Electronics factories that fit through-hole parts to circuit boards need a lead-free wave soldering machine. It must flux, preheat, solder and cool each board without a hand touching it. One operator works at the front and lays boards in by hand, or a neighbouring conveyor hands them over. Board sizes change several times a shift, so a new width should take one person a minute or two, without tools.

The tin-silver-copper solder works at 260 to 270 °C, 300 °C at most, and slowly dissolves many common metals. Once a week one person must reach the whole solder bath to clean it, from an aisle behind the machine, with the solder still molten. The machine is sometimes moved across a level floor with its charge frozen in. People at the front and at the rear must each be able to stop it.

The maker is a sheet-metal and machining shop that builds 120 machines a year. It can keep only a few dedicated tools.

| Target | Value |
|---|---|
| Board width | 60 to 300 mm |
| Height of parts on the board | up to 90 mm |
| Output, boards 250 mm long | at least 150 an hour |
| Board before the solder | 100 to 130 °C |
| Time in the smooth solder | 2 to 5 s |
| Slope of travel, settable | 4.5 to 6.5° |
| Cold start to molten bath | 2.5 h at most |
| Space, closed | 3.0 x 1.4 m, 1.6 m high |
| Service aisle behind | 1.2 m |
| Mass without solder | 800 kg at most |
| Supply | 400 V, three phases, neutral and earth, 32 A |
| Air | 5 bar, tube 8 mm |
| Exhaust | two round ducts 160, EN 1506 |
| Line signals | IPC-SMEMA-9851 |

**Design reasoning**

**What the numbers ask for**

150 boards an hour, 250 mm long with 100 mm gaps, need 150 x 0.35 / 60 = 0.88 m/min, or 14.6 mm/s. At that speed, 2 to 5 s in smooth solder means a wet length of 29 to 73 mm.

A loaded board of about 400 g takes 0.4 kg x 1 kJ/kgK x 100 K = 40 kJ, so 150 an hour absorb 1.7 kW. The hot air also loses heat to the room, so I install 6 kW.

The slope sets the layout. Between 4.5 and 6.5° a point 1,424 mm from the conveyor's pivot rises 1,424 x (0.114 - 0.079) = 50 mm. Either the waves follow the boards, or the pivot sits at the waves.

**Four choices that shape the machine**

| Choice | Taken | Weighed | Why it loses |
|---|---|---|---|
| Holding boards | Spring fingers on two chains, one rail movable | Pallets | 2.19 m of travel at 350 mm pitch holds six, with about six more returning, for every board size |
| Pivot of the slope | Near the entry | At the waves | The entry, 2.0 m away, would move 70 mm; now it moves 20 |
| Reaching the bath | Pot sinks, then rolls to the rear | Conveyor tips up | 250 mm of room over the waves needs 10° more, which lifts the exit end 340 mm |
| Bath metal | Titanium, 3 mm | Cast iron, 12 mm; stainless | Iron weighs about 54 kg against 8.5 and needs a pattern; bare stainless dissolves within months |

The pot has to sink for service anyway, so the same lift also follows the slope.

**Carrying the board**

Two 60 x 80 x 8 aluminium tubes carry the conveyor. They rest on the pivots and on two linked screw jacks 1,680 mm further on. With about 800 N spread over each, they sag 5FL³/384EI = 0.4 mm, small beside a 6 to 10 mm gap over the waves.

The front rail is fixed. The rear one runs on 20 mm rods and two Tr20x4 screws, turned together by one handwheel. Boards of 50 to 350 mm fit. The brief's 240 mm range takes 60 turns, and the screws hold without a brake.

A rail grows 1,445 x 23e-6 x 80 = 2.7 mm between its hangers. All hangers are slotted, and shoulder screws in one of each pair let the rail slide 3 mm each way.

Chain sprockets of 20 teeth at 9.525 mm move the fingers 190.5 mm a turn. At the infeed, a 1:2 gearbox and 15 teeth at 6.35 mm also give 190.5 mm, so a board changes chains without a tug. A clutch slips at 15 Nm, which limits the pull on a jammed board to 15 / 0.0304 = 490 N.

**Flux and heat before the wave**

A spray gun crosses under the board through 350 mm, and an air knife spreads the flux. Two hot-air zones follow, with 648 mm of heated lids: 44 s at 14.6 mm/s. Infrared panels could deliver the same power, but dark and bright parts would heat unequally.

**Two waves in one titanium pot**

A chip wave with three staggered rows of holes wets the joints; a smooth wave clears the bridges. From the brow of its apron to its weir the smooth nozzle is about 120 mm long, so the wet length can be set within it. Each wave has its own pump and duct.

The pot is 340 x 720 x 180 inside and holds about 260 kg. Melting that takes 260 x (0.23 x 245 + 62) = 31 MJ, plus 5 MJ for the heating plates. At 7.5 kW this is 80 minutes before losses. At 5 kW it would be two hours, with little left for losses.

Four Tr20x4 screws, linked by one chain, lift the pot. The load is about 380 kg, or 3.7 kN. The 17 Nm gearmotor gives 2π x 0.3 x 17 / 0.004 = 8 kN at 30 % efficiency, and at that efficiency the screws lock themselves. The driven stroke is -58 to +36 mm. A sensor on the conveyor stops the nozzles below the fingers at any slope.

A further screw then rolls the pot back 540 mm, over fold-down ends of its tracks.

**Pieces and how they are made**

| Pieces | Material | Process and what it asks |
|---|---|---|
| Base, posts | S235 tube, 50 and 40 square | Sawn, drilled, welded |
| Walls, hoods, panels, doors | DC01, 1.2 to 2 mm | Laser or turret punch, folded, powder-coated |
| Fluxer and preheater sheets | Stainless 304 | Laser, folded, left bare |
| Conveyor beams | 6063-T6 | Stock tube, sawn and drilled |
| Finger rails | 6063-T6 | Extruded: one section serves both rails |
| Wear strips | Brass CW617N | Drawn, 1.2 mm wall; slide out at the end |
| Fingers, 160 | Titanium, 0.8 mm | Progressive die |
| Bearing and station plates | 6061-T6 | Milled, anodised |
| Pot, ducts, nozzles | Titanium grade 2, 2 and 3 mm | Laser, folded at 2.5 thicknesses, TIG-welded under argon |
| Pot jacket | DC01, 2 mm | Folded, heat-resistant paint |

The few dedicated tools go where pieces repeat. 160 fingers a machine make 19,200 a year and earn their dies. Two 2.1 m rails a machine make 504 m of extrusion. The wear strips need a drawing die and the louvres a punch tool; the rest comes from general machines.

**Bought in**

Motors, gearboxes, jacks, chains, sprockets, lead screws, bearings, heaters, switchgear, spray gun, valves, castors, hinges, locks, gas springs and glass.

**Building it**

1. Weld and coat frame, end walls and roof; fit feet and castors.
2. Fit the spray slide, jacks and cooling fans.
3. Build the conveyor on a bench, slide it in through the exit, pin it, and hang the infeeds.
4. Add preheaters, flux hood and covers.
5. Build the pot on its carriage and roll it in from the rear.
6. Fit tanks, air plate and switchgear; wire and pipe.
7. Hang panels, doors and hoods, glaze, then fit exit cover and display.

**Check against the brief**

Three changes required below before release are not yet in the model: it still has a pump bridge that a skimmer can't reach under, a temperature limiter set at 320 °C, and no signal that the draught over the solder has failed.

| Target | Verdict |
|---|---|
| Width 60 to 300 mm | Met: 50 to 350 |
| Parts 90 mm tall | Met: 107 under the lowest point, a stop collar on a guide rod |
| 150 boards an hour | Met on speed: 2.2 m/min against 0.88 |
| Board 100 to 130 °C | To be tested |
| 2 to 5 s in solder | To be tested |
| Slope 4.5 to 6.5° | Met: 4 to 7. Between 4.5 and 6.5 the waves must follow 25 mm up and down, and the lift has 36 and 58 |
| Molten in 2.5 h | To be tested; 80 min before losses |
| Solder 300 °C at most | Missed: if the control fails, the limiter cuts the heating only at 320 °C. It must be set to trip below 300 |
| Cooling the board | To be tested: two 120 mm fans stand under the conveyor after the waves |
| Space | Met: 2,721 x 1,260 x 1,431 mm |
| Aisle 1.2 m | Met: the rear door needs 0.96 m, the rolled-out pot 0.5 |
| 800 kg | Met by estimate: 600 to 680 kg; to be weighed |
| Moving with solder in | Met by estimate on a level floor: of 940 kg, the castor nearest the pot bears 380 x 0.85 x 0.61 + 560 / 4 = 337 kg. If the entry castor on the same side lifts, that one bears 380 x 0.61 + 560 / 2 = 512 kg, too much for a castor of 500 kg. At the brief's limit of 800 kg without solder, the load would be 380 x 0.61 + 680 / 2 = 572 kg, so all four castors are for 600 kg. This takes the other 680 kg as centred; 40 mm toward the rear would use up the margin, so the centre of mass has to be worked out before release. Thresholds must be avoided |
| 32 A | Met: about 25 A in the fullest phase |
| Air, ducts, signals | Met: 8 mm push-in, two 159 mm male collars, two line sockets |
| Stops front and rear | Met: two in front, one behind |
| New width in a minute or two | Met for a change of 100 mm: 25 turns, no tools. The whole range takes 60 turns on a wheel without a crank grip: to be tested |
| Whole bath within reach | Missed in part: the pump bridge covers the rear 135 mm, and dross there has to be raked out from under it. The front 50 mm stay under the conveyor's rear beam, with 100 to 180 mm of height to reach in, depending on the slope and the place, which is room enough for a skimmer. Before release the pump bridge must let a skimmer reach the dross under it. A higher bridge alone isn't enough: the pumps' sleeves leave gaps of only 58 mm between them and 49 mm beside them, and two probes stand in the wider one. The bridge's height, the length of the pump shafts and the places of pumps, posts and probes have to be worked out together |
| 120 a year | Not shown: the processes suit the number, but the shop's hours for 120 / 52 = 2.3 machines a week have to be added up |

**What I accept or leave open**

- At 5.5° boards enter at 747 mm and leave at 989. Placement lines run at 900 to 965, so a line needs a sloping conveyor before the machine and another after it. Whether the buyer has room for them is still to be asked.
- The smooth wave's apron ends 20 mm above the running bath, and 40 mm above it at its lowest permitted level. The solder falls that far and makes some dross.
- Fume extraction relies on the factory's fan. If its draught fails, an air-flow switch in the flux hood stops the flux spray and the finger wash. The duct over the solder has no switch. This stays open: it needs one, or a fault signal from the factory's fan, if the buyer can supply it.
- The wear strips need regular grease, and bent fingers must be changed by hand.

design.py (build123d, millimetres) builds the pieces and their assembly, and ends with product, the parts list, where each made piece names the folder of its shop programs. Its other words: bodies: what moves as one, the first standing still; joins: how the copies of a body hold; joints: a tree, each at 0 in the pose drawn; stops: copies that meet at the end of a range; loops: pins that close a linkage; couples: gears, screws, belts and cables; order: each copy with the way it comes from, and how far; show: about six seconds of the product at work; yearly: how many are made in a year; spec: the ratings, loads, sizes and flows of such a product; drives: what moves each axis; tools: tool points with their payload; harnesses: wires and cables with their ends, holds and runs, cut to length. Part 1 of 11:

FILE: design.py
"""Lead-free dual-wave soldering machine: spray fluxer, two hot-air zones, titanium pot, finger conveyor.

Boards run toward +x and the operator stands at -y. Each module gives its pieces, then their places and screws.
"""

import functools
import math

from build123d import *


# ---------------------------------------------------------------- sizes

# Cabinet
END = 1000  # half the length
SIDE = 600  # half the depth
SILL, ROOF = 150, 1352  # underside and top
POST = 80  # width of the end posts
BAY = END - POST
KNEE, BROW, EAVE = (-SIDE, 950), (-392, 1300), (-300, ROOF)  # creases of a post, (y, z)
SHEET, THIN = 2, 1.5
STILE = 30  # flange beside the doors
WAIST, LEDGE = 813, 862  # lower and upper edge of the ledge's lip
COLLAR_XS, COLLAR_D, COLLAR_H = (-610, 365), 159, 35  # male end for round duct 160, EN 1506
COLLAR_HOLE, COLLAR_HOLE_Z = 4, 20
ENTRY_PORT = (-295, 265, 745, 925)  # y0, y1, z0, z1
EXIT_PORT = (-385, 365, 890, 1190)
EXIT_COVER_HALF, EXIT_COVER_REACH, EXIT_COVER_TOP = 400, 285, 1250
EXIT_COVER_T, EXIT_COVER_FLANGE, EXIT_COVER_SCREW_ZS = 1.2, 26, (930, 1190)
EXIT_MOUTH, MOTOR_NOTCH = (460, 1190), (32, 255, 1226)  # width and top; from, to and top

# Frame
BASE, TUBE, TUBE_WALL = 50, 40, 3
BASE_TOP = SILL + BASE
FLOOR = BASE_TOP + THIN
UPRIGHT_X, UPRIGHT_Y = END - SHEET - TUBE / 2, 560
POST_YS = (-385, 355)
DECK_POST_X, DECK = -370, 600
REAR_RAIL_TOP = 946
FOOT_X, FOOT_Y, FOOT_PLATE = 915, 470, 10
FOOT_TOP = 170  # the stud winds up 30 under the floor, and the castors bear after 15
CASTOR_X, CASTOR_H, CASTOR_WHEEL, CASTOR_TREAD, CASTOR_TRAIL, CASTOR_LEG = 785, 125, 100, 37, 35, 5
RAIL_HALF, DECK_POST_H = END - 5, 600
TRACK_Y, TRACK_LENGTH, FLAT_TRACK = 70, 818, (45, 10)
FLAP_Y, FLAP, FLAP_T, FLAP_AXIS_H, FLAP_SWING = 480, (64, 325, 32), 5, 25, 95  # fold-down ends of the tracks: width, length, height
PARTITION_Y, PARTITION_TOP = POST_YS[1] + TUBE / 2, REAR_RAIL_TOP - TUBE / 2  # of the switchgear's compartment
KEEPER = (25, 60, 0, 3)  # width, height, corner, thickness

# Hoods
HOOD_FOOT = (-465, 902)
HOOD_HALF = BAY - 3
HINGE = (-198, ROOF + 1)  # axis, (y, z)
HINGE_XS, HINGE_GAP, HINGE_HOLES = (-790, 0, 790), 5, (25, 19)
HOOD_SWING = 75
WINDOW_X, WINDOW_UP = 444, 205  # centre: from the middle, and up the hood's face
WINDOW = (755, 220, 55)  # over the gasket: length, height, corner
HANDLE_X, HANDLE_UP, HANDLE_PITCH = 446, 36, 120
STRUT_X, STRUT_FOOT, STRUT_HEAD = 900, (-415, 1025), (-305, 1248)
SEAL, SEAL_W, HOOD_LIP = 4, 12, 22
PANE, PANE_INSET, CUTOUT_INSET = 4, 9, 5  # the glass; its edge and the sheet's, from the gasket's outline

# Panels, doors, buttons
PANEL_GAP, PANEL_DEPTH = 2, 20
PANEL_W, PANEL_H = END - STILE - 1.5 * PANEL_GAP, WAIST - BASE_TOP - 2 * PANEL_GAP
PANEL_X = (PANEL_W + PANEL_GAP) / 2
LOCK_X, LOCK_UP, LOCK_DISC = 250, 553, 60
LOCK_REACH, LOCK_CAM = 42, 3
PULL_UP, PULL = 468, (110, 47)
LOCK_HOLE, PULL_HOLE, BUTTON_HOLE, CONDUIT_HOLE = 19.5, (102, 39), 22.5, 25.5
LOUVRE, LOUVRE_PITCH, LOUVRE_COUNT, LOUVRE_UP = (80, 16, 6), (160, 50), (5, 7), 226
PIN_X, PIN_BACK = 335, 11
DOOR_W, DOOR_H, DOOR_HINGE_UPS, DOOR_LOCK_X = 957, 742, (110, 632), 105
DOOR_AXIS = END - STILE - HINGE_GAP
HINGE_BACKING, DOOR_FLAG = (70, 20, 5), (40, 36, 3)
GUARD_SWITCH, GUARD_SWITCH_HOLES, GUARD_GAP = (26, 36, 2, 13), 22, 3  # width, height, corner, thickness; screws; gap to its target
DOOR_SWITCH = (570, 350)  # (y, z)
STOP_UP, STOP_DISC, STOP_STROKE = 190, 68, 5
JOG_UP, JOG_STROKE = 100, 4
MAGNET, MAGNET_X, MAGNET_Z = (13, 18), 10, 760

# Display
ARM_Y, ARM_Z, ARM_REACH, ARM_BAR, ARM_PLATE, POST_D = -455, 1152, 92, 22, 6, 28
DISPLAY, DISPLAY_Z, DISPLAY_YAW = (320, 216, 60), 1321, 17
SWIVEL_REACH, SWIVEL_H, SWIVEL_SWING, SWIVEL_BORE, NOTCH_H = 100, 40, 90, 20, 8
STOP_PIN, STOP_PIN_Z, STOP_PIN_ANGLE, WAVE_WASHER, SWIVEL_CAP = 5, 5, 135, 0.6, 3
SCREEN, SCREEN_HOLE, SCREEN_UP = (210, 160), (198, 148), 2

# Conveyor: u along the rails, y across, w above the board's underside
INCLINE, INCLINE_RANGE = 5.5, (4, 7)
PIVOT_X, PIVOT_Z, PIVOT_U, PIVOT_W = -830, 857, 175, 55
PIVOT_D, PIVOT_SEAT, PIVOT_FLAT = 20, 25, 13
BEAM_YS, BEAM_US, BEAM_W, BEAM_H, BEAM_WALL, BEAM_TOP = (-330, 300), (100, 2170), 60, 80, 8, 95
MID_Y = sum(BEAM_YS) / 2
BEAM_IN = (BEAM_YS[0] + BEAM_W / 2, BEAM_YS[1] - BEAM_W / 2)
BEAM_OUT = (BEAM_YS[0] - BEAM_W / 2, BEAM_YS[1] + BEAM_W / 2)
BOARD_EDGE, BOARD, BOARD_RANGE = -190, (250, 250, 1.6), (50, 350)
GRIP = 45.5  # from a rail's middle to the board's edge
RAIL_YS = (BOARD_EDGE - GRIP, BOARD_EDGE + BOARD[1] + GRIP)
CHAIN_PITCH, TEETH, CHAIN_LINKS, FINGER_LINKS = 9.525, 20, 480, 6  # ISO 606 06B
PITCH_R = CHAIN_PITCH / 2 / math.sin(math.pi / TEETH)
CHAIN_BACK = 37  # from a sprocket's axis to the face of the tabs that carry the fingers
TAB, TAB_HOLE = (18, 1.3, 14), (4.5, 9.5)  # bent attachment: width, thickness, height over the chain's middle; its hole and that hole's height
IDLER_U = -70
CHAIN_SPAN = (CHAIN_LINKS - TEETH) / 2 * CHAIN_PITCH
DRIVE_U = IDLER_U + CHAIN_SPAN
RAIL_US, RAIL_BOTTOM, CHAIN_W, RAIL_TOP = (-25, 2075), 44, 60, 90
CHAIN_HALF, CHAIN_PLATE, CHAIN_PLAY = 6, 4, 0.25  # half a chain's width and half its plates' height; its play in the rail
RAIL_SKIRT, RAIL_LIP = (31, 38), (42.5, 69, 81)  # inner face and foot of the wall behind the fingers; outer face, foot and top of the lip before them
WEAR_T, WEAR_PLAY = 1.2, 0.3  # wall of the wear strips; their play in the rail
SHAFT_Y, SHAFT_W, SHAFT_D, SHAFT_US = -337, 125, 15, (-162, 1790)  # line shaft of the width setting
BLOCK_US = (125, 1100, 1572, 1721)
STATION_US, STATION_HALF, PLATE = (175, 1620), 25, 12  # the rod lies before a station's middle, the screw after it
WIDTH_LEAD, GEAR_TEETH, GEAR_R, GEAR_BACK = 4, 20, 20, 35
ROD_D, ROD_SEAT, SHAFT_SEAT, NUT_SEAT = 20, 26, 19, 30  # guide rods; bores for their bushes, for those of the shafts, and for flange nuts
WHEEL_D = 125
CROSS_W, KEYWAY = 130, (5, 4.5)  # cross shaft of the chain drive; its keyway's width, and its floor from the axis
CIRCLIP, CIRCLIP_GROOVE = (19.5, 1), (14.3, 1.1)  # DIN 471 for shaft 15
FINGER_T, FINGER_W, FINGER_HEAD, FINGER_TAPER, FINGER_SLOT, FINGER_HOLE = 0.8, 32, TAB[0], (38, 50), (12, 32), (3.3, 41)
FINGER_KNEE, FINGER_LEDGE, HOOK_LEG = 26, 3, 5
TONGUE_W, TONGUE_SLIT, TONGUE_ROOT, BARB = 3, 1.5, 48, (0.7, 2.6)  # the barb's height and length
IDLER_NOSE, IDLER_JOURNAL, IDLER_SEAT, IDLER_HUB_W, TAKE_OFF = (120, 20), 16, 22, 45, (10, -32)  # reach and half width; the shaft's lower end: diameter and w
JACK_X, JACK_Z, JACK_H, JACK_OFFSET, JACK_PIN_W = 850, 728, 62, 25, -10
JACK_CASE, JACK_CASE_X, JACK_HOLES, WORM_END, WORM_FLAT = (78, 72), -8, (66, 54), 60, 20
COUPLING_D, COUPLING_HUB = 30, 14  # a jaw coupling's two hubs and its spider are equally long
JACK_SHAFT = BEAM_YS[1] - BEAM_YS[0] - 2 * (WORM_END + COUPLING_HUB)
SHOE_W, SHOE_SOLE, SHOE_GAP, SHOE_PIN = 40, 10, 13, 40.6
CUP_U = 230

# Infeed: u from a finger chain's idler, y from its rail's middle toward the board
INFEED_US, INFEED_SKIRT_W = (-360, -55), 55
INFEED_T, INFEED_FOOT_W, INFEED_SCREW_US = 3, -30, (-70, -107)
BEVEL_BOX, BEVEL_HOLES, BEVEL_W, BEVEL_OUT_D, BEVEL_RATIO = 50, 36, -34, 8, 2
PIN_PITCH, PIN_TEETH, PIN_LINKS, PIN_D, PIN_REACH = 6.35, 15, 120, 2.3, 4  # ISO 606 04C; how far its long pins reach under the board
PIN_CHAIN_HALF, PIN_CHAIN_PLATE, PIN_CHAIN_INSIDE, PIN_BUSH_D = 4, 2.9, 3.2, 3.3
NOSE_U, HANDOVER_U, TAKE_UP = -331.5, -55, 10  # ends of the carrying run; length of the nose sprocket's slot
GUIDE_LENGTH, GUIDE_HOLES, GUIDE_TONGUE = 265, 190, (2.8, 6.5)

# Flux hood, fluxer, preheater
FLUX_US, FLUX_TOP, BAFFLE_TOP, COVER_HALF = (258, 642), 152, 218, 297
FILTER_U, FILTER = 440, (284, 580, 47)
CONE_TOP, CONE_H, SPIGOT_D = (170, 200), 270, 120
TUNNEL_US, TUNNEL_WALL, TUNNEL_TOP, TUNNEL_CHAMFER = (650, 1360), 165, 203, 40
GUN_X, SLIDE_X, SPRAY_STROKE, SPRAY_LEAD = -570, -740, 350, 20
GUN_PORTS = (9, 21, 33)
SLIDE_BASE, SLIDE_RAIL_X, SLIDE_SCREW, SADDLE_TOP = 10, 28, (-20, 50), 72
KNIFE_X, KNIFE_Z, KNIFE_HALF, KNIFE_LEAN = -440, 780, 265, 40  # it blows back over the drip tray
DRIP_TRAY = (205, 480, 25)  # it draws out between the slide and the air knife's stand
HEATER_US, HEATER, HEATER_TOP = (820, 1150), (324, 510, 140), -40
STRAP_U, ELEMENT_U = 120, 100

# Solder station
POT_X, POT_Y, RIM = 550, 100, 870
POT, POT_WALL = (340, 720, 180), 3  # inside
TITANIUM_BEND = 2.5  # inner radius over thickness of folded sheet, ASTM B265 grade 2
JACKET = (420, 800, 227)
WAVE_X, PUMP_Y, MOTOR_X, MOTOR_Y = 75, 300, 287, 320  # from the pot's middle
DUCT_W, DUCT_H, DUCT_Z = 106, 50, -155
RISER, RISER_Y, RISER_TOP = (70, 370), MID_Y - POT_Y, 25
CHIP_TOP, MAIN_TOP = 48, 62  # nozzle lips above the rim
BRIDGE, HEAT_BREAK, HOUSING_H, BELT_Z, PULLEY_DS, PULLEY_HALF = 10, 6, 80, 118, (50, 80), 7
HOUSING_Z = BRIDGE + HEAT_BREAK
LIFT_RANGE, TRAVEL, POT_LEAD = (-60, 38), 540, 4
LIFT_X, LIFT_YS, LIFT_MOTOR_Y, NUT_Z = 150, (-270, 230), -115, 450
CARRIAGE_Z, CARRIAGE_T, TRACK_X, ROLLER_YS = 300, 12, 160, (-370, 130)
TRAVEL_Z, TRAVEL_NUT_Y, TRAVEL_BRACKET_Y, BRACKET_SPAN, BRACKET_T = 252, -470, 305, 62, 5

# Services
BACKPLATE, BACKPLATE_X, BACKPLATE_Z = (836, 610), -500, 590
DIN_RAILS = {"Breaker rail": (-335, 235, 188), "Mounting rail": (-335, 395, 6), "Terminal rail": (-60, 414, -152)}  # from, to and height on the backplate
WIRE_DUCTS = {"Top duct": (-345, 235, 280), "Wiring duct": (-345, 395, 96), "Lower duct": (-345, 395, -84)}
DUCT_SECTION, RISER_DUCT = (40, 80), (-375, 60)  # width and depth; the upright duct's place and width
DUCT_SLOT = 9  # length of the fixing slots in a duct's floor
DRIVE_UP, INVERTER_XS, DRIVER_X, INTERFACE_X = -195, (-135, -217, -299), -79, 318
AIR_PLATE_Z, UNIT_FOOT = 440, 4
FLUX_TANK, WASH_TANK, BUND = (160, -400), (-190, -330), (260, 280, 100)
SENSOR_H, SENSOR_GAP = 14, 2

# Materials and finishes
STEEL, MILD, STAINLESS, TITANIUM = "steel DC01", "mild steel S235", "stainless steel 304", "titanium grade 2"
ALLOY, PROFILE, SHAFT_STEEL = "aluminium 6061-T6", "aluminium 6063-T6", "steel C45"
GALVANISED, ROD_STEEL, BRONZE = "galvanised steel DX51D", "hardened shaft steel", "bronze CuSn12"
FIBRE, HEAT_PAINT = "ceramic fibre board", "dark grey paint"
SHEET_ALLOY, BRASS, ACETAL, COVER_GREY = "aluminium 5052-H32", "brass CW617N", "acetal (POM)", "#6b6866 paint"
CREAM, GREY, ZINC, ANODISED, BARE = "#dcdbc8 paint", "grey paint", "zinc steel", "aluminium", "stainless steel"

# Screws: pitch, clearance hole, cap head, button head, key; nut across flats and height
PITCH = {3: 0.5, 4: 0.7, 5: 0.8, 6: 1, 8: 1.25, 10: 1.5, 12: 1.75, 16: 2}
CLEAR = {3: 3.4, 4: 4.5, 5: 5.5, 6: 6.6, 8: 9}
CAP_HEAD = {3: (5.5, 2.5), 4: (7, 3), 5: (8.5, 4), 6: (10, 5), 8: (13, 6)}
BUTTON_HEAD = {3: (5.7, 2), 4: (7.6, 2.5), 5: (9.5, 3), 6: (10.5, 4)}
NUT = {4: (7, 3.2), 5: (8, 4.7), 6: (10, 5.2), 8: (13, 6.8), 12: (18, 10.8), 16: (24, 14.8)}
SEAT_FIT, JOURNAL_FIT, BUSH_FIT = 0.005, 0.005, 0.03  # interference: K7 seats, k5 journals, r6 bushes
CROSS_FIT = 0.01  # k6 on the cross shaft, whose seats are J7
LEAD_IN, CORNER_GAP = 0.5, 0.3  # chamfer of seats and shaft ends; gap between the walls of a pan
BEARING = {6001: (12, 17.1, 28, 8), 6202: (15, 21.4, 35, 11)}  # bore, inner ring, outside, width

UP, DOWN, LEFT, RIGHT, FRONT, REAR = (0, 0, 1), (0, 0, -1), (-1, 0, 0), (1, 0, 0), (0, -1, 0), (0, 1, 0)
BOTH, CUT = (-1, 1), Mode.SUBTRACT
ON_BASE = (Align.CENTER, Align.CENTER, Align.MIN)

# ---------------------------------------------------------------- features


def at(x=0, y=0, z=0, way=UP, across=None):
    """A place whose z axis points the given way."""
    return Plane((x, y, z), x_dir=across or (REAR if abs(way[0]) > 0.9 else RIGHT), z_dir=way).location


def grid(dx, dy, z=0):
    return [Pos(i * dx / 2, j * dy / 2, z) for i in (BOTH if dx else (0,)) for j in (BOTH if dy else (0,))]


def ring(d, count, z=0, start=45):
    return [Rot(0, 0, start + 360 * k / count) * Pos(d / 2, 0, z) for k in range(count)]


def each(frames, spots):
    return [frame * spot for frame in frames for spot in spots]


def block(x0, x1, y0, y1, z0, z1, mode=Mode.ADD):
    with Locations(((x0 + x1) / 2, (y0 + y1) / 2, (z0 + z1) / 2)):
        Box(abs(x1 - x0), abs(y1 - y0), abs(z1 - z0), mode=mode)


def rod(d, length, *spots, mode=Mode.ADD):
    with Locations(*(spots or [Pos()])):
        Cylinder(d / 2, length, align=ON_BASE, mode=mode)


def drill(d, depth, *spots):
    rod(d, depth, *spots, mode=CUT)


def lead_in(d, *spots):
    """Chamfers the mouth of a bore that runs from each spot along its z axis."""
    with Locations(*(spots or [Pos()])):
        Cone(d / 2 + LEAD_IN, d / 2 - LEAD_IN, 2 * LEAD_IN, align=ON_BASE, mode=CUT)


def fitted_bore(d, depth, *spots, through=False):
    """A bore for a bearing, a bush or a pin, with a lead-in at its mouth or at both."""
    drill(d, depth, *spots)
    lead_in(d, *each(spots or [Pos()], [Pos(), Pos(0, 0, depth) * FLIP][: 1 + through]))


def round_bar(d, length, start=0, lead=2 * LEAD_IN):
    """A round bar along z with both ends chamfered."""
    r, end = d / 2, start + length
    lathe([(0, start), (r - lead, start), (r, start + lead), (r, end - lead), (r - lead, end), (0, end)])


def pad(w, h, r, thickness, *spots, mode=Mode.ADD):
    """A rectangle with corners of radius r, raised from each spot."""
    with BuildSketch() as outline:
        RectangleRounded(w, h, r) if r else Rectangle(w, h)
    extrude([spot * outline.face() for spot in spots or [Pos()]], thickness, mode=mode)


def hexagon(flats, height, spot=Pos(), mode=Mode.ADD):
    with BuildSketch() as outline:
        RegularPolygon(flats / 2, 6, major_radius=False)
    extrude(spot * outline.sketch, height, mode=mode)


def polygon(points):
    """A sketch through (x, y) or (x, y, corner radius)."""
    corners = [p[:2] for p in points]
    if sum(a[0] * b[1] - a[1] * b[0] for a, b in zip(corners, corners[1:] + corners[:1])) < 0:
        corners.reverse()
    with BuildSketch() as outline:
        Polygon(*corners, align=None)
        for x, y, r in (p for p in points if len(p) == 3):
            fillet(outline.vertices().sort_by_distance((x, y, 0))[0], r)
    return outline.sketch


def prism(plane, points, thickness, mode=Mode.ADD):
    extrude(plane * polygon(points), thickness, mode=mode)


def lathe(points, spot=Pos(), mode=Mode.ADD):
    """Revolves (radius, z) about the z axis of the spot."""
    revolve(spot * (Plane.XZ * polygon(points)), Axis.Z.located(spot), mode=mode)


def turned(start, *steps, bore=0, spot=Pos()):
    """A stepped round piece from z = start: each step is (diameter, z at its end)."""
    points, z = [(bore / 2, start)], start
    for d, end in steps:
        points, z = points + [(d / 2, z), (d / 2, end)], end
    lathe(points + [(bore / 2, z)], spot)


def box_tube(w, h, length, spot=Pos(), wall=TUBE_WALL, r=2 * TUBE_WALL):
    with BuildSketch() as section:
        RectangleRounded(w, h, r)
        RectangleRounded(w - 2 * wall, h - 2 * wall, max(r - wall, 0.5), mode=CUT)
    extrude(spot * section.sketch, length)


def beside(path, gaps, closed=False):
    """The path moved to its left, by one gap or by one for each leg."""
    points = [Vector(*p[:2]) for p in path]
    ways = [(b - a).normalized() for a, b in zip(points, points[1:] + points[:1] * closed)]
    legs = list(zip([Vector(-w.Y, w.X) for w in ways], gaps if isinstance(gaps, list) else [gaps] * len(ways)))
    moved = []
    for k, p in enumerate(points):
        (m, a), (n, b) = legs[k - 1 if closed or k else 0], legs[min(k, len(legs) - 1)]
        turn = m.X * n.Y - m.Y * n.X
        q = p + (Vector(a * n.Y - b * m.Y, b * m.X - a * n.X) / turn if abs(turn) > 1e-9 else n * b)
        moved.append((q.X, q.Y))
    return moved


def folded(path, t):
    """Section of a sheet that lies to the left of the path. The inner radius is t, or a corner's third number."""
    near, far = [p[:2] for p in path], beside(path, t)
    for k in range(1, len(path) - 1):
        a, b, c = path[k - 1 : k + 2]
        r = b[2] if len(b) == 3 else t
        left = (b[0] - a[0]) * (c[1] - b[1]) > (b[1] - a[1]) * (c[0] - b[0])
        near[k], far[k] = (*near[k], r + t * left), (*far[k], r + t * (not left))
    return polygon(near + far[::-1])


def bent(plane, path, t, length):
    """A folded sheet, half of its length to each side of the plane."""
    extrude(plane.offset(-length / 2) * folded(path, t), length)


def pan(plane, outline, heights, t):
    """A sheet on the plane with a flange of the given height (0: none) along each edge of the anticlockwise outline.
    Where two flanges meet, their walls close up for welding and their bends are relieved."""
    flat = beside(outline, [2 * t * bool(h) for h in heights], closed=True)
    edges = [Vector(*b) - Vector(*a) for a, b in zip(flat, flat[1:] + flat[:1])]
    prism(plane, flat, t)
    for k, (start, edge, height) in enumerate(zip(flat, edges, heights)):
        if height:
            halves = [math.radians(edge.get_angle(edges[n])) / 2 * bool(heights[n]) for n in (k - 1, (k + 1) % len(flat))]
            laps = [half and t * math.tan(half) - CORNER_GAP / 2 / math.cos(half) for half in halves]
            reliefs = [t / 2 * (0 < half < 0.7) for half in halves]
            across = Plane(start, x_dir=(-edge.Y, edge.X, 0), z_dir=edge)
            with BuildSketch() as bend:
                with Locations((0, 2 * t)):
                    Circle(2 * t)
                    Circle(t, mode=CUT)
                    Rectangle(2 * t, 2 * t, align=Align.MAX, mode=Mode.INTERSECT)
            extrude(plane * (across.offset(reliefs[0]) * bend.sketch), edge.length - sum(reliefs))
            wall = polygon([(-2 * t, 2 * t), (-t, 2 * t), (-t, height), (-2 * t, height)])
            extrude(plane * (across.offset(-laps[0]) * wall), edge.length + sum(laps))


def oblong(w, h, x=0, y=0):
    return [(x - w / 2, y - h / 2), (x + w / 2, y - h / 2), (x + w / 2, y + h / 2), (x - w / 2, y + h / 2)]


def wrap(wheels, grow):
    """The area inside a belt round wheels (x, y, radius), which are listed anticlockwise. One with a negative radius lies outside the belt."""
    runs = []
    for (x0, y0, r0), (x1, y1, r1) in zip(wheels, wheels[1:] + wheels[:1]):
        angle = math.atan2(y1 - y0, x1 - x0) - math.acos((r0 - r1) / math.hypot(x1 - x0, y1 - y0))
        out = Vector(math.cos(angle), math.sin(angle))
        runs.append((Vector(x0, y0) + out * (r0 + grow), Vector(x1, y1) + out * (r1 + grow)))
    with BuildSketch() as area:
        with BuildLine():
            for (a, b), (c, _) in zip(runs, runs[1:] + runs[:1]):
                Line(a, b)
                TangentArc(b, c, tangent=b - a)
        make_face()
    return area.sketch


def screw_holes(piece):
    """The clearance holes and tapped holes of all screws that meet the piece."""
    sets = {}
    for spot, d, depth, tapped in HOLES.get(piece, ()):
        sets.setdefault((d, depth, tapped), []).append(spot)
    for (d, depth, tapped), spots in sets.items():
        drill(d, depth, *spots)
        if tapped and "folder" in PIECES[piece]:
            drill(round(d - PITCH[d], 1), depth + 2 * PITCH[d], *spots)


# ---------------------------------------------------------------- parts list

PIECES = {}  # piece: its entry in the product
PLACES = {}  # piece: the place of each copy
BODIES = {"frame": []}  # body: its copies
HOLES = {}  # piece: (mouth, with z into the piece; diameter; depth; tapped), in the piece's coordinates
FIXINGS = {}  # name of a screwed connection: its screws, then its nuts
RINGS = {}  # name of a set of bearings: outer and inner ring of each
JOINS = []
FLIP = Rot(180, 0, 0)


def place(piece, bodies, spots):
    """Adds a copy at each spot; several bodies share the spots evenly, in order."""
    bodies, names = [bodies] if isinstance(bodies, str) else list(bodies), []
    for k, spot in enumerate(spots):
        PLACES.setdefault(piece, []).append(spot)
        names.append(f"{piece}-{len(PLACES[piece])}")
        BODIES.setdefault(bodies[k * len(bodies) // len(spots)], []).append(names[-1])
    return names


def made(piece, material, finish, bodies, spots, **facts):
    PIECES[piece] = {"folder": piece.lower().replace(" ", "_"), "material": material, "finish": finish, **facts}
    place(piece, bodies, spots)


def bought(piece, what, finish, grams, bodies, spots, **facts):
    PIECES[piece] = {"bought": what, "finish": finish, "grams": grams, **facts}
    place(piece, bodies, spots)


def standard(piece, size, bodies, spots):
    PIECES[piece] = {"bought": size}
    return place(piece, bodies, spots)


def every(*names):
    """All copies of the pieces; a copy's own name stands for itself."""
    return [c for n in names for c in ([f"{n}-{k + 1}" for k in range(len(PLACES[n]))] if n in PLACES else [n])]


def where(copy):
    piece, _, number = copy.rpartition("-")
    return PLACES[piece][int(number) - 1]


def nearest(name, spot):
    return min(every(name), key=lambda copy: (where(copy).position - spot.position).length)


def join(kind, name, *others):
    """Joins each copy to the nearest copy of each of the others."""
    JOINS.extend([copy, nearest(other, where(copy)), kind] for copy in every(name) for other in others)


def thread(d, pitch, z0, z1, male=False, spot=Pos()):
    return {"male": male, "d": d, "pitch": pitch, "from": point(spot, z=z0), "to": point(spot, z=z1)}


def point(frame, x=0, y=0, z=0):
    return [round(v, 4) for v in (frame * Pos(x, y, z)).position]


def heading(frame, way=UP):
    return [round(v, 7) for v in (frame * Pos(*way)).position - frame.position]


def hole(name, mouth, d, depth, tapped=False):
    copy = nearest(name, mouth)
    piece, spot = copy.rpartition("-")[0], where(copy).inverse() * mouth
    if all((spot.position - other[0].position).length > 0.01 for other in HOLES.setdefault(piece, [])):
        HOLES[piece].append((spot, d, depth, tapped))
        if tapped and "bought" in PIECES[piece]:
            PIECES[piece].setdefault("threads", []).append(thread(d, PITCH[d], 0, depth, spot=spot))


def tap(piece, d, depth, *mouths):
    """Threads for fittings and special screws, in the piece's own coordinates."""
    HOLES.setdefault(piece, []).extend((mouth, d, depth, True) for mouth in mouths or [Pos()])


SCREWS = {"Cap": "ISO4762", "Button": "ISO7380", "Set": "ISO4026"}


def fasten(name, kind, d, length, bodies, spots, grip, through=(), into=None):
    """Screws whose heads bear the grip above the spots. Under a spot the piece "into" is tapped, or else a nut sits."""
    seats = each(spots, [Pos(0, 0, grip)])
    FIXINGS[name] = standard(f"{kind} screw M{d}x{length}", f"{SCREWS[kind]} M{d}x{length}", bodies, seats)
    for spot, seat in zip(spots, seats):
        for piece in through:
            hole(piece, seat * FLIP, CLEAR[d], grip)
        if into:
            hole(into, spot * FLIP, d, round(length - grip + 2 * PITCH[d], 1), True)
    if not into:
        FIXINGS[name] += standard(f"Nut M{d}", f"ISO4032 M{d}", bodies, each(spots, [FLIP]))


def set_screws(piece, d, length, tip, outside, *heights):
    """Radial set screws in each copy of a hub of that outside diameter, along its y axis, with their tips that far from the axis."""
    tips = [at(0, tip, z, REAR) for z in heights]
    for copy in every(piece):
        body = next(name for name, members in BODIES.items() if copy in members)
        FIXINGS[copy] = standard(f"Set screw M{d}x{length}", f"ISO4026 M{d}x{length}", body, each([where(copy)], each(tips, [Pos(0, 0, length)])))
    for z in heights:
        hole(f"{piece}-1", PLACES[piece][0] * at(0, outside / 2, z, FRONT), d, outside / 2 - tip + 1, True)


def nuts(name, d, bodies, spots):
    FIXINGS[name] = standard(f"Nut M{d}", f"ISO4032 M{d}", bodies, spots)


def copies(piece, shape):
    return [spot * shape for spot in PLACES[piece]]


# ---------------------------------------------------------------- standard parts


def make_cap_screw(d, length):
    head, key = CAP_HEAD[d]
    with BuildPart() as screw:
        turned(-length, (d, 0), (head, d))
        hexagon(key, d, Pos(0, 0, 0.45 * d), CUT)
    return screw.part


def make_button_screw(d, length):
    head, key = BUTTON_HEAD[d]
    with BuildPart() as screw:
        lathe([(0, -length), (d / 2, -length), (d / 2, 0), (head / 2, 0), (0.45 * head, 0.22 * d), (0.23 * head, 0.55 * d), (0, 0.55 * d)])
        hexagon(key, d, Pos(0, 0, 0.22 * d), CUT)
    return screw.part


def make_set_screw(d, length):
    with BuildPart() as screw:
        lathe([(0, -length), (0.38 * d, -length), (d / 2, 0.12 * d - length), (d / 2, 0), (0, 0)])
        hexagon(d / 2, d, Pos(0, 0, -0.45 * d), CUT)
    return screw.part


def make_nut(d):
    with BuildPart() as nut:
        hexagon(*NUT[d])
        drill(d, NUT[d][1])
    return nut.part


def make_self_locking_nut():
    flats, height = NUT[12]
    with BuildPart() as nut:
        hexagon(flats, height)
        lathe([(0, height), (8.45, height), (7.2, 14.4), (0, 14.4)])
        drill(12, 14.4)
    return nut.part


def sleeve(outside, bore, length):
    with BuildPart() as part:
        turned(0, (outside, length), bore=bore)
    return part.part


def make_inner_ring(size):
    bore, shoulder, outside, width = BEARING[size]
    return sleeve(shoulder, bore, width)


def make_outer_ring(size):
    bore, shoulder, outside, width = BEARING[size]
    return sleeve(outside, shoulder + 0.2, width)  # with its balls and shields


def bearings(name, size, housings, shafts, spots, seat, journal, hot=False):
    """Ball bearings, lightly pressed into the piece "seat" and onto the piece "journal"."""
    rings = []
    for side, bodies, grams in (("outer", housings, 33), ("inner", shafts, 12)):
        piece = f"{'pump ' * hot}{side} ring {size}".capitalize()
        rings.append(standard(piece, f"BEARING {size}", bodies, spots))
        if hot:
            PIECES[piece].update(bought=f"ball bearing {size}-2Z C4, stabilised for 250 C, PFPE grease", finish="steel", grams=grams)
    RINGS[name] = list(zip(*rings))
    for a, b in RINGS[name]:
        join("press", a, seat)
        join("press", b, journal)


# ---------------------------------------------------------------- frame and fixed skin: one weldment

CONVEYOR = Pos(PIVOT_X, 0, PIVOT_Z) * Rot(0, -INCLINE, 0) * Pos(-PIVOT_U, 0, -PIVOT_W)
HALF_PROFILE = [EAVE, BROW, KNEE, (-SIDE, SILL)]
POST_PROFILE = [(-y, z) for y, z in HALF_PROFILE[::-1]] + HALF_PROFILE  # from the rear foot over the roof
CROSS_XS = (SHEET + BASE / 2 - END, PIVOT_X, DECK_POST_X, POT_X - TRACK_X, POT_X + TRACK_X, JACK_X, END - SHEET - BASE / 2)
FLOOR_POSTS = [(x, y) for x in (PIVOT_X, DECK_POST_X) for y in POST_YS] + [(JACK_X, y) for y in BEAM_YS]
ROOF_HALF = -HINGE[0] - HINGE_GAP
ROOF_BEAM_Y = ROOF_HALF - TUBE / 2
DECK_X = (PIVOT_X + DECK_POST_X) / 2
TIE_TOP, LINER_FOOT, VEE = 700, 700, (25, 4)
MIDDLE_PLATE = (TRACK_X + TUBE, 80, 5)  # length, width, corner
# Services in the entry wall, (y, z, hole)
MAIN_SWITCH, MAINS_GLAND, AIR_INLET = (450, 600, BUTTON_HOLE), (470, 300, 32.5), (-250, 300, 16.5)
LINE_SOCKETS = [(500, 680, 23), (460, 680, 23)]
CONDUIT_GLAND, FILTER_FAN = (-430, 675, CONDUIT_HOLE), (458, 440, 125)


def make_base_rail():
    with BuildPart() as rail:
        box_tube(BASE, BASE, 2 * RAIL_HALF, at(-RAIL_HALF, way=RIGHT))
        pins = [at(i * PANEL_X + j * PIN_X, PIN_BACK - SHEET - BASE / 2, BASE / 2, DOWN) for i in BOTH for j in BOTH]
        drill(7, 12, *pins)
    return rail.part


def cross_tube():
    half = SIDE - SHEET - BASE
    box_tube(BASE, BASE, 2 * half, at(0, -half, 0, REAR))


def make_cross_tube():
    with BuildPart() as tube:
        cross_tube()
    return tube.part


def make_drive_tube():
    with BuildPart() as tube:
        cross_tube()
        screw_holes("Drive tube")
    return tube.part


def make_foot_plate():
    with BuildPart() as plate:
        pad(250, 120, 5, FOOT_PLATE, Pos(-50, 0, -FOOT_PLATE))
        screw_holes("Foot plate")
    return plate.part


def make_middle_plate():
    """Bridges two tubes under the pot's tracks, and leads the pot's weight into a foot."""
    with BuildPart() as plate:
        pad(*MIDDLE_PLATE, FOOT_PLATE, FLIP)
        screw_holes("Middle plate")
    return plate.part


def make_floor():
    with BuildPart() as floor:
        pad(2 * UPRIGHT_X - TUBE - 2, 2 * UPRIGHT_Y, 0, THIN)
        pad(TUBE + 2, TUBE + 2, 3, THIN, *[Pos(x, y) for x, y in FLOOR_POSTS], *grid(0, 2 * UPRIGHT_Y), mode=CUT)
        screw_holes("Floor")
    return floor.part


def make_front_upright():
    with BuildPart() as tube:
        box_tube(TUBE, TUBE, WAIST + SHEET - BASE_TOP)
        screw_holes("Front upright")
    return tube.part


def rear_upright(name):
    with BuildPart() as tube:
        box_tube(TUBE, TUBE, REAR_RAIL_TOP - TUBE - BASE_TOP)
        screw_holes(name)
    return tube.part


def make_rear_upright():
    return rear_upright("Rear upright")


def make_door_upright():
    return rear_upright("Door upright")


def make_waist_rail():
    with BuildPart() as rail:
        box_tube(TUBE, TUBE, 2 * RAIL_HALF, at(-RAIL_HALF, way=RIGHT))
    return rail.part


def make_rear_rail():
    with BuildPart() as rail:
        box_tube(TUBE, TUBE, BAY + TUBE / 2, at(way=RIGHT))
    return rail.part


def make_roof_beam():
    with BuildPart() as beam:
        box_tube(TUBE, TUBE, 2 * BAY, at(-BAY, way=RIGHT))
        screw_holes("Roof beam")
    return beam.part


def make_pivot_post():
    with BuildPart() as post:
        box_tube(TUBE, TUBE, PIVOT_Z + 28 - BASE_TOP)
        drill(PIVOT_D, TUBE, at(0, -TUBE / 2, PIVOT_Z - BASE_TOP, REAR))
        screw_holes("Pivot post")
    return post.part


def make_deck_post():
    with BuildPart() as post:
        box_tube(TUBE, TUBE, DECK_POST_H)
        screw_holes("Deck post")
    return post.part


def make_jack_post():
    with BuildPart() as post:
        box_tube(TUBE, TUBE, JACK_Z - FOOT_PLATE - BASE_TOP)
    return post.part


def make_jack_cap():
    with BuildPart() as cap:
        pad(100, 80, 5, FOOT_PLATE, Pos(JACK_CASE_X, 0, -FOOT_PLATE))
        drill(22, FOOT_PLATE, FLIP)
        screw_holes("Jack cap")
    return cap.part


def make_jack_tie():
    length = BEAM_YS[1] - BEAM_YS[0] - TUBE
    with BuildPart() as tie:
        box_tube(TUBE, TUBE, length, at(0, -length / 2, 0, REAR))
        screw_holes("Jack tie")
    return tie.part


def make_deck():
    with BuildPart() as deck:
        pan(Plane(FLIP), oblong(DECK_POST_X - PIVOT_X + TUBE, POST_YS[1] - POST_YS[0] - TUBE), [30] * 4, SHEET)
        screw_holes("Deck")
    return deck.part


def make_vee_track():
    """An angle that stands on the ends of its legs."""
    leg, wall = VEE
    with BuildPart() as track:
        section = polygon([(0, 0), (leg, 0), (leg, wall), (wall, wall), (wall, leg), (0, leg)])
        extrude(Plane.XZ * section, TRACK_LENGTH / 2, both=True)
    return track.part


def make_flat_track():
    with BuildPart() as track:
        Box(FLAT_TRACK[0], TRACK_LENGTH, FLAT_TRACK[1], align=ON_BASE)
    return track.part


def make_switchgear_partition():
    """With the backplate in its window, it shuts the switchgear off from flux, alcohol and heat. x runs toward the entry."""
    depth = UPRIGHT_Y - TUBE / 2 - PARTITION_Y
    with BuildPart() as wall:
        pan(Plane.XY, [(0, FLOOR), (BAY, FLOOR), (BAY, PARTITION_TOP), (0, PARTITION_TOP)], [0, 0, depth, depth], THIN)
        half = BACKPLATE[1] / 2 + 1
        block(-BACKPLATE_X - BACKPLATE[0] / 2 - 1, BAY, BACKPLATE_Z - half, BACKPLATE_Z + half, 0, THIN, CUT)
        screw_holes("Switchgear partition")
    return wall.part


def make_post_partition():
    """Carries the partition on through the hollow entry post."""
    width = POST - 2 * SHEET
    with BuildPart() as wall:
        bent(Plane.YZ, [(SIDE - PANEL_DEPTH - 2 - PARTITION_Y, PARTITION_TOP), (0, PARTITION_TOP), (0, FLOOR)], THIN, width)
        block(width / 2, width / 2 + SHEET, 0, THIN, FLOOR, LINER_FOOT)
    return wall.part


def make_lock_keeper():
    with BuildPart() as keeper:
        pad(*KEEPER)
    return keeper.part


def port(opening, x0, x1):
    y0, y1, z0, z1 = opening
    pad(y1 - y0 + 2 * SHEET, z1 - z0 + 2 * SHEET, 0, x1 - x0, at(x0, (y0 + y1) / 2, (z0 + z1) / 2, RIGHT), mode=CUT)


def shaft_hole(x, x0):
    """Room for the line shaft where it crosses the plane at x."""
    z = PIVOT_Z + (SHAFT_W - PIVOT_W) / math.cos(math.radians(INCLINE)) + (x - PIVOT_X) * math.tan(math.radians(INCLINE))
    drill(28, SHEET, at(x0, SHAFT_Y, round(z), RIGHT))


def end_wall(side):
    """The wall at one end, with its flanges toward the middle. Beside the doors they are narrow."""
    heights = [STILE, *[POST] * 6]
    pan(Plane((0, 0, 0), x_dir=(0, -side, 0), z_dir=(-side, 0, 0)), POST_PROFILE, [*heights[::-side], 0], SHEET)
    block(-side * STILE, -side * POST, -SIDE, SHEET - SIDE, SILL, WAIST, CUT)
    drill(BUTTON_HOLE, SHEET, Pos(-side * POST / 2, 0, 0) * POST_FACE * Pos(0, STOP_UP) * FLIP)


def make_entry_wall():
    with BuildPart() as wall:
        end_wall(-1)
        port(ENTRY_PORT, 0, SHEET)
        shaft_hole(-END, 0)
        for y, z, d in (MAIN_SWITCH, MAINS_GLAND, AIR_INLET, CONDUIT_GLAND, *LINE_SOCKETS):
            drill(d, SHEET, at(0, y, z, RIGHT))
        pad(FILTER_FAN[2], FILTER_FAN[2], 0, SHEET, at(0, *FILTER_FAN[:2], RIGHT), mode=CUT)
        screw_holes("Entry wall")
    return wall.part


def make_exit_wall():
    with BuildPart() as wall:
        end_wall(1)
        port(EXIT_PORT, -SHEET, 0)
        drill(BUTTON_HOLE, SHEET, *[Pos(-END, 0) * spot * FLIP for spot in (REAR_STOP, JOG_SPOT)])
        screw_holes("Exit wall")
    return wall.part


def liner(opening):
    """The inner face of a post. It steps back for the rear door and the waist rail."""
    crown = beside(POST_PROFILE, SHEET)[1:-1]
    foot, rear, front, waist = LINER_FOOT, SIDE - PANEL_DEPTH - 2, TUBE + 4 - SIDE, WAIST + TUBE + SHEET
    steps = [(SHEET - SIDE, waist), (front, waist), (front, foot), (rear, foot), (rear, crown[0][1])]
    prism(Plane.YZ.offset(-SHEET / 2), [crown[0], *[(*p, SHEET) for p in crown[1:]], *steps], SHEET)
    port(opening, -SHEET, SHEET)


def make_entry_liner():
    with BuildPart() as plate:
        liner(ENTRY_PORT)
        shaft_hole(-BAY, -SHEET / 2)
        screw_holes("Entry liner")
    return plate.part


def make_exit_liner():
    with BuildPart() as plate:
        liner(EXIT_PORT)
        screw_holes("Exit liner")
    return plate.part


def throat(opening):
    """Half of the lining of a port: one long side and one short side."""
    w, h = (opening[1] - opening[0]) / 2, (opening[3] - opening[2]) / 2
    with BuildPart() as strip:
        bent(Plane.YZ, [(-w - SHEET, h), (-w - SHEET, -h - SHEET), (w + SHEET, -h - SHEET)], SHEET, POST)
    return strip.part


def make_entry_throat():
    return throat(ENTRY_PORT)


def make_exit_throat():
    return throat(EXIT_PORT)


def sloped(foot, head):
    """A face that looks to the front and rises from foot to head; y runs up it."""
    return at(0, *foot, (0, foot[1] - head[1], head[0] - foot[0]))


POST_FACE, HOOD_FACE = sloped(KNEE, BROW), sloped(HOOD_FOOT, BROW)
TURN = Rot(0, 0, 180)
REAR_STOP, JOG_SPOT = (TURN * POST_FACE * Pos(POST / 2 - END, up) for up in (STOP_UP, JOG_UP))  # beside the pot door


def make_ledge():
    step = [point(HOOD_FACE, 0, up, out)[1:] for up, out in ((-SEAL, -HOOD_LIP), (-SEAL, 3), (-22, 3))]
    with BuildPart() as ledge:
        bent(Plane.YZ, [(y + SIDE, z - LEDGE) for y, z in step] + [(0, 0), (0, WAIST - LEDGE)], SHEET, 2 * BAY)
    return ledge.part


def make_roof():
    with BuildPart() as roof:
        pad(2 * BAY, 2 * ROOF_HALF, 0, SHEET)
        drill(COLLAR_D - 6, SHEET, *[Pos(x, 0) for x in COLLAR_XS])
        screw_holes("Roof")
    return roof.part


def make_exhaust_collar():
    """The duct's four screws go into its holes."""
    with BuildPart() as collar:
        turned(0, (COLLAR_D, COLLAR_H), bore=COLLAR_D - 2 * THIN)
        drill(COLLAR_HOLE, COLLAR_D / 2, *each(ring(0, 4, COLLAR_HOLE_Z), [at(way=RIGHT)]))
    return collar.part


def make_levelling_foot():
    with BuildPart() as foot:
        lathe([(0, 0), (40, 0), (40, 8), (14, 20), (8, 20), (8, FOOT_TOP), (0, FOOT_TOP)])
        hexagon(24, 12, Pos(0, 0, 20))
    return foot.part


def make_castor_head():
    """King pin, upper race and M16 stem."""
    with BuildPart() as head:
        turned(-20, (24, -16.1), (12, -12), (66, 0), (16, FOOT_PLATE))
    return head.part


def make_castor_fork():
    """The wheel turns about x and trails toward +y."""
    axle, half = CASTOR_WHEEL / 2 - CASTOR_H, CASTOR_TREAD / 2
    with BuildPart() as fork:
        turned(-16.05, (66, -12.05), bore=12.1)
        for x in (-half - 0.5 - CASTOR_LEG, half + 0.5):
            prism(Plane.YZ.offset(x), [(-26, -16), (CASTOR_TRAIL - 8, axle - 12, 8), (CASTOR_TRAIL + 16, axle - 12, 8), (26, -16)], CASTOR_LEG)
        reach = half + CASTOR_LEG + 3.5
        rod(12, 2 * reach, at(-reach, CASTOR_TRAIL, axle, RIGHT))
    return fork.part


def make_castor_wheel():
    r, half = CASTOR_WHEEL / 2, CASTOR_TREAD / 2
    with BuildPart() as wheel:
        lathe([(6.05, -half), (r, -half, 4), (r, half, 4), (6.05, half)])
    return wheel.part


FRONT_AND_REAR = [Pos(), TURN]
BASE_MID = SILL + BASE / 2
made("Base rail", MILD, CREAM, "frame", each(FRONT_AND_REAR, [Pos(0, SHEET + BASE / 2 - SIDE, BASE_MID)]))
made("Cross tube", MILD, CREAM, "frame", [Pos(x, 0, BASE_MID) for x in CROSS_XS])
made("Drive tube", MILD, CREAM, "frame", [Pos(POT_X, 0, BASE_MID)])
made("Foot plate", MILD, CREAM, "frame", each(FRONT_AND_REAR, [Pos(FOOT_X, j * FOOT_Y, SILL) for j in BOTH]))
made("Middle plate", MILD, CREAM, "frame", [Pos(POT_X - TRACK_X / 2, j * FOOT_Y, SILL) for j in BOTH])
made("Floor", STEEL, CREAM, "frame", [Pos(0, 0, BASE_TOP)])
made("Front upright", MILD, CREAM, "frame", [Pos(i * UPRIGHT_X, -UPRIGHT_Y, BASE_TOP) for i in (-1, 0, 1)])
made("Rear upright", MILD, CREAM, "frame", [Pos(i * UPRIGHT_X, UPRIGHT_Y, BASE_TOP) for i in BOTH])
made("Door upright", MILD, CREAM, "frame", [Pos(0, UPRIGHT_Y, BASE_TOP)])
made("Waist rail", MILD, CREAM, "frame", [Pos(0, SHEET + TUBE / 2 - SIDE, WAIST + SHEET + TUBE / 2)])
made("Rear rail", MILD, CREAM, "frame", [Pos(-BAY, UPRIGHT_Y, REAR_RAIL_TOP - TUBE / 2)])
made("Roof beam", MILD, CREAM, "frame", each(FRONT_AND_REAR, [Pos(0, -ROOF_BEAM_Y, ROOF - SHEET - TUBE / 2)]))
made("Pivot post", MILD, CREAM, "frame", [Pos(PIVOT_X, y, BASE_TOP) * turn for y, turn in zip(POST_YS, FRONT_AND_REAR)])
made("Deck post", MILD, CREAM, "frame", [Pos(DECK_POST_X, y, BASE_TOP) * turn for y, turn in zip(POST_YS, FRONT_AND_REAR)])
made("Jack post", MILD, CREAM, "frame", [Pos(JACK_X, y, BASE_TOP) for y in BEAM_YS])
made("Jack cap", MILD, CREAM, "frame", [Pos(JACK_X, y, JACK_Z) for y in BEAM_YS])
made("Jack tie", MILD, CREAM, "frame", [Pos(JACK_X, MID_Y, TIE_TOP - TUBE / 2)])
made("Deck", STEEL, CREAM, "frame", [Pos(DECK_X, MID_Y, DECK)])
VEE_TOP = FLOOR + sum(VEE) * math.sin(math.radians(45))
made("Vee track", MILD, CREAM, "frame", [Pos(POT_X - TRACK_X, TRACK_Y, VEE_TOP) * Rot(0, 135, 0)])
made("Flat track", MILD, CREAM, "frame", [Pos(POT_X + TRACK_X, TRACK_Y, FLOOR)])
DOOR_MID = BASE_TOP + PANEL_GAP + DOOR_H / 2
made("Lock keeper", MILD, CREAM, "frame", [at(i * (TUBE + KEEPER[0]) / 2, SIDE - LOCK_REACH, DOOR_MID, REAR) for i in BOTH])
made("Entry wall", STEEL, CREAM, "frame", [Pos(-END, 0, 0)])
made("Exit wall", STEEL, CREAM, "frame", [Pos(END, 0, 0)])
made("Entry liner", STEEL, CREAM, "frame", [Pos(-BAY - SHEET / 2, 0, 0)])
made("Exit liner", STEEL, CREAM, "frame", [Pos(BAY + SHEET / 2, 0, 0)])
for name, x, (y0, y1, z0, z1) in (("Entry throat", POST / 2 - END, ENTRY_PORT), ("Exit throat", END - POST / 2, EXIT_PORT)):
    made(name, STEEL, CREAM, "frame", each([Pos(x, (y0 + y1) / 2, (z0 + z1) / 2)], [Pos(), FLIP]))
made("Switchgear partition", STEEL, CREAM, "frame", [at(0, PARTITION_Y, 0, REAR, LEFT)])
made("Post partition", STEEL, CREAM, "frame", [Pos(POST / 2 - END, PARTITION_Y)])
made("Ledge", STEEL, CREAM, "frame", [Pos(0, -SIDE, LEDGE)])
made("Roof", STEEL, CREAM, "frame", [Pos(0, 0, ROOF - SHEET)])
made("Exhaust collar", STEEL, CREAM, "frame", [Pos(x, 0, ROOF) for x in COLLAR_XS])
for name, *others in (  # MIG; the sheets are stitched, and the outer seams ground flush
    ("Cross tube", "Base rail-1", "Base rail-2", "Floor"), ("Drive tube", "Base rail-1", "Base rail-2"),
    ("Foot plate", "Cross tube"), ("Middle plate", "Cross tube", "Drive tube"), ("Front upright", "Base rail", "Waist rail"), ("Rear upright", "Base rail"),
    ("Pivot post", "Cross tube", "Deck"), ("Deck post", "Cross tube", "Deck"), ("Jack post", "Cross tube", "Jack tie", "Jack cap"),
    ("Vee track", "Floor"), ("Flat track", "Floor"), ("Door upright", "Base rail"), ("Lock keeper", "Door upright"),
    ("Entry wall", "Cross tube", "Waist rail", "Front upright", "Rear upright", "Entry liner"),
    ("Exit wall", "Cross tube", "Waist rail", "Front upright", "Rear upright", "Exit liner"),
    ("Entry throat", "Entry wall", "Entry liner"), ("Exit throat", "Exit wall", "Exit liner"),
    ("Rear rail", "Door upright", "Entry liner"), ("Roof beam", "Entry liner", "Exit liner", "Roof"),
    ("Ledge", "Waist rail", "Entry liner", "Exit liner"), ("Exhaust collar", "Roof"),
    ("Switchgear partition", "Floor", "Rear rail", "Door upright", "Entry liner"), ("Post partition", "Entry wall", "Entry liner"),
):
    join("weld", name, *others)

FEET = PLACES["Foot plate"] + PLACES["Middle plate"]
bought("Levelling foot", "levelling foot M16x150, pad 80, 15 kN", ZINC, 605, "frame", each(FEET, [Pos(0, 0, -SILL)]), threads=[thread(16, 2, 32, FOOT_TOP, True)])

for name in ("Foot plate", "Middle plate"):
    tap(name, 16, FOOT_PLATE, FLIP)
nuts("feet", 16, "frame", each(FEET, [Pos(0, 0, -FOOT_PLATE) * FLIP]))
CASTORS, CASTOR_FORKS = ([f"{name} {k}" for k in (1, 2, 3, 4)] for name in ("castor", "castor swivel"))
CASTOR, CASTOR_SPOT = "heavy-duty swivel castor 100 with stem M16, nylon wheel, 600 kg", Pos(CASTOR_X - FOOT_X, 0, -FOOT_PLATE)
bought("Castor head", CASTOR, ZINC, 220, "frame", each(PLACES["Foot plate"], [CASTOR_SPOT * Rot(0, 0, 90)]), threads=[thread(16, PITCH[16], 0, FOOT_PLATE, True)])
bought("Castor fork", CASTOR, ZINC, 480, CASTOR_FORKS, PLACES["Castor head"])
bought("Castor wheel", CASTOR, "black plastic", 300, CASTORS, each(PLACES["Castor fork"], [at(0, CASTOR_TRAIL, CASTOR_WHEEL / 2 - CASTOR_H, RIGHT)]))
tap("Foot plate", 16, FOOT_PLATE, CASTOR_SPOT)


# ---------------------------------------------------------------- hoods, panels, doors, buttons, display

HOOD_AXIS = Pos(0, *HINGE)  # a hood's origin
HOOD_TOP = [(HINGE[0] - HINGE_GAP, ROOF), EAVE, BROW]
FRONT_HOOD = [*HOOD_TOP, HOOD_FOOT, tuple(point(HOOD_FACE, 0, 0, -HOOD_LIP)[1:])]
HOOD_SKIRT = tuple((POST_FACE * Pos(0, 24)).position)[1:]  # where the rear hood turns upright
REAR_HOOD = [*HOOD_TOP, HOOD_SKIRT, (HOOD_SKIRT[0], KNEE[1]), (40 - SIDE, KNEE[1])]  # as if at the front
CHEEK, HOOD_BENDS = 3, (2.5, 4)  # inner radii of the front and the rear hood
NOTCH = Rot(0, 0, STOP_PIN_ANGLE - DISPLAY_YAW) * Pos(-STOP_PIN / 2, -STOP_PIN / 2)  # the corner between the swivel's two stop faces
PANEL_PINS = [at(i * PIN_X, 0, -PIN_BACK, REAR) for i in BOTH]
STRUT_LENGTH = math.dist(STRUT_FOOT, STRUT_HEAD)
STRUT_STROKE = math.dist(STRUT_FOOT, point(HOOD_AXIS * Rot(-HOOD_SWING, 0, 0) * HOOD_AXIS.inverse(), 0, *STRUT_HEAD)[1:]) - STRUT_LENGTH
STRUT_TUBE, STRUT_EYE = 220, 8.4


def about_hinge(points):
    return [(p[0] - HINGE[0], p[1] - HINGE[1], *p[2:]) for p in points]


def window_outline(inset):
    return WINDOW[0] - 2 * inset, WINDOW[1] - 2 * inset, WINDOW[2] - inset


def hood(name, path, face, radius):
    with BuildPart() as skin:
        bent(Plane.YZ, about_hinge([(*p, radius) for p in path]), THIN, 2 * HOOD_HALF)
        windows = each([HOOD_AXIS.inverse() * face * Pos(0, WINDOW_UP, -2 * THIN)], grid(2 * WINDOW_X, 0))
        pad(*window_outline(CUTOUT_INSET), 3 * THIN, *windows, mode=CUT)
        screw_holes(name)
    return skin.part


def make_front_hood():
    return hood("Front hood", FRONT_HOOD, HOOD_FACE, HOOD_BENDS[0])


def make_rear_hood():
    return hood("Rear hood", REAR_HOOD, POST_FACE, HOOD_BENDS[1])


def cheek(path, elbow_y, *waist):
    """Stiffens a hood's end; its gusset takes the gas spring."""
    edge = beside([(-240, ROOF), *path[1:]], THIN)
    low = STRUT_HEAD[1] - 22
    outline = [edge[0], *[(*p, 3) for p in edge[1:-1]], edge[-1], *waist, (elbow_y, low, 20), (STRUT_HEAD[0] + 15, low, 20), (-240, 1300, 20)]
    with BuildPart() as plate:
        prism(Plane.YZ.offset(-CHEEK / 2), about_hinge(outline), CHEEK)
    return plate.part


def make_front_cheek():
    return cheek(FRONT_HOOD, -370, (STRUT_FOOT[0] - 10, STRUT_FOOT[1] + 15, 20))


def make_rear_cheek():
    return cheek(REAR_HOOD, -392)


def make_hinge_bar():
    with BuildPart() as bar:
        Box(2 * HOOD_HALF - 10, 30, 6, align=(Align.CENTER, Align.MAX, Align.MAX))
        screw_holes("Hinge bar")
    return bar.part


def boss(name, d, length):
    with BuildPart() as stub:
        rod(d, length)
        screw_holes(name)
    return stub.part


def make_liner_boss():
    return boss("Liner boss", 16, BAY - STRUT_X - STRUT_EYE / 2)


def make_cheek_boss():
    return boss("Cheek boss", 16, HOOD_HALF - CHEEK - STRUT_X - STRUT_EYE / 2)


def make_hinge_fixed_leaf():
    with BuildPart() as leaf:
        pad(76, 26, 3, 2, Pos(0, 17, -1))
        for x in (-38, 15.2):
            block(x, x + 22.8, 0, 8, -1, 1)
            rod(7, 22.8, at(x, way=RIGHT))
        rod(4, 76, at(-38, way=RIGHT))
        screw_holes("Hinge fixed leaf")
    return leaf.part


def make_hinge_moving_leaf():
    with BuildPart() as leaf:
        pad(76, 26, 3, 2, Pos(0, -17, -1))
        block(-15, 15, -8, 0, -1, 1)
        rod(7, 30, at(-15, way=RIGHT))
        drill(4.1, 30, at(-15, way=RIGHT))
        screw_holes("Hinge moving leaf")
    return leaf.part


def make_hinge_backing():
    with BuildPart() as strip:
        Box(*HINGE_BACKING, align=ON_BASE)
        screw_holes("Hinge backing")
    return strip.part
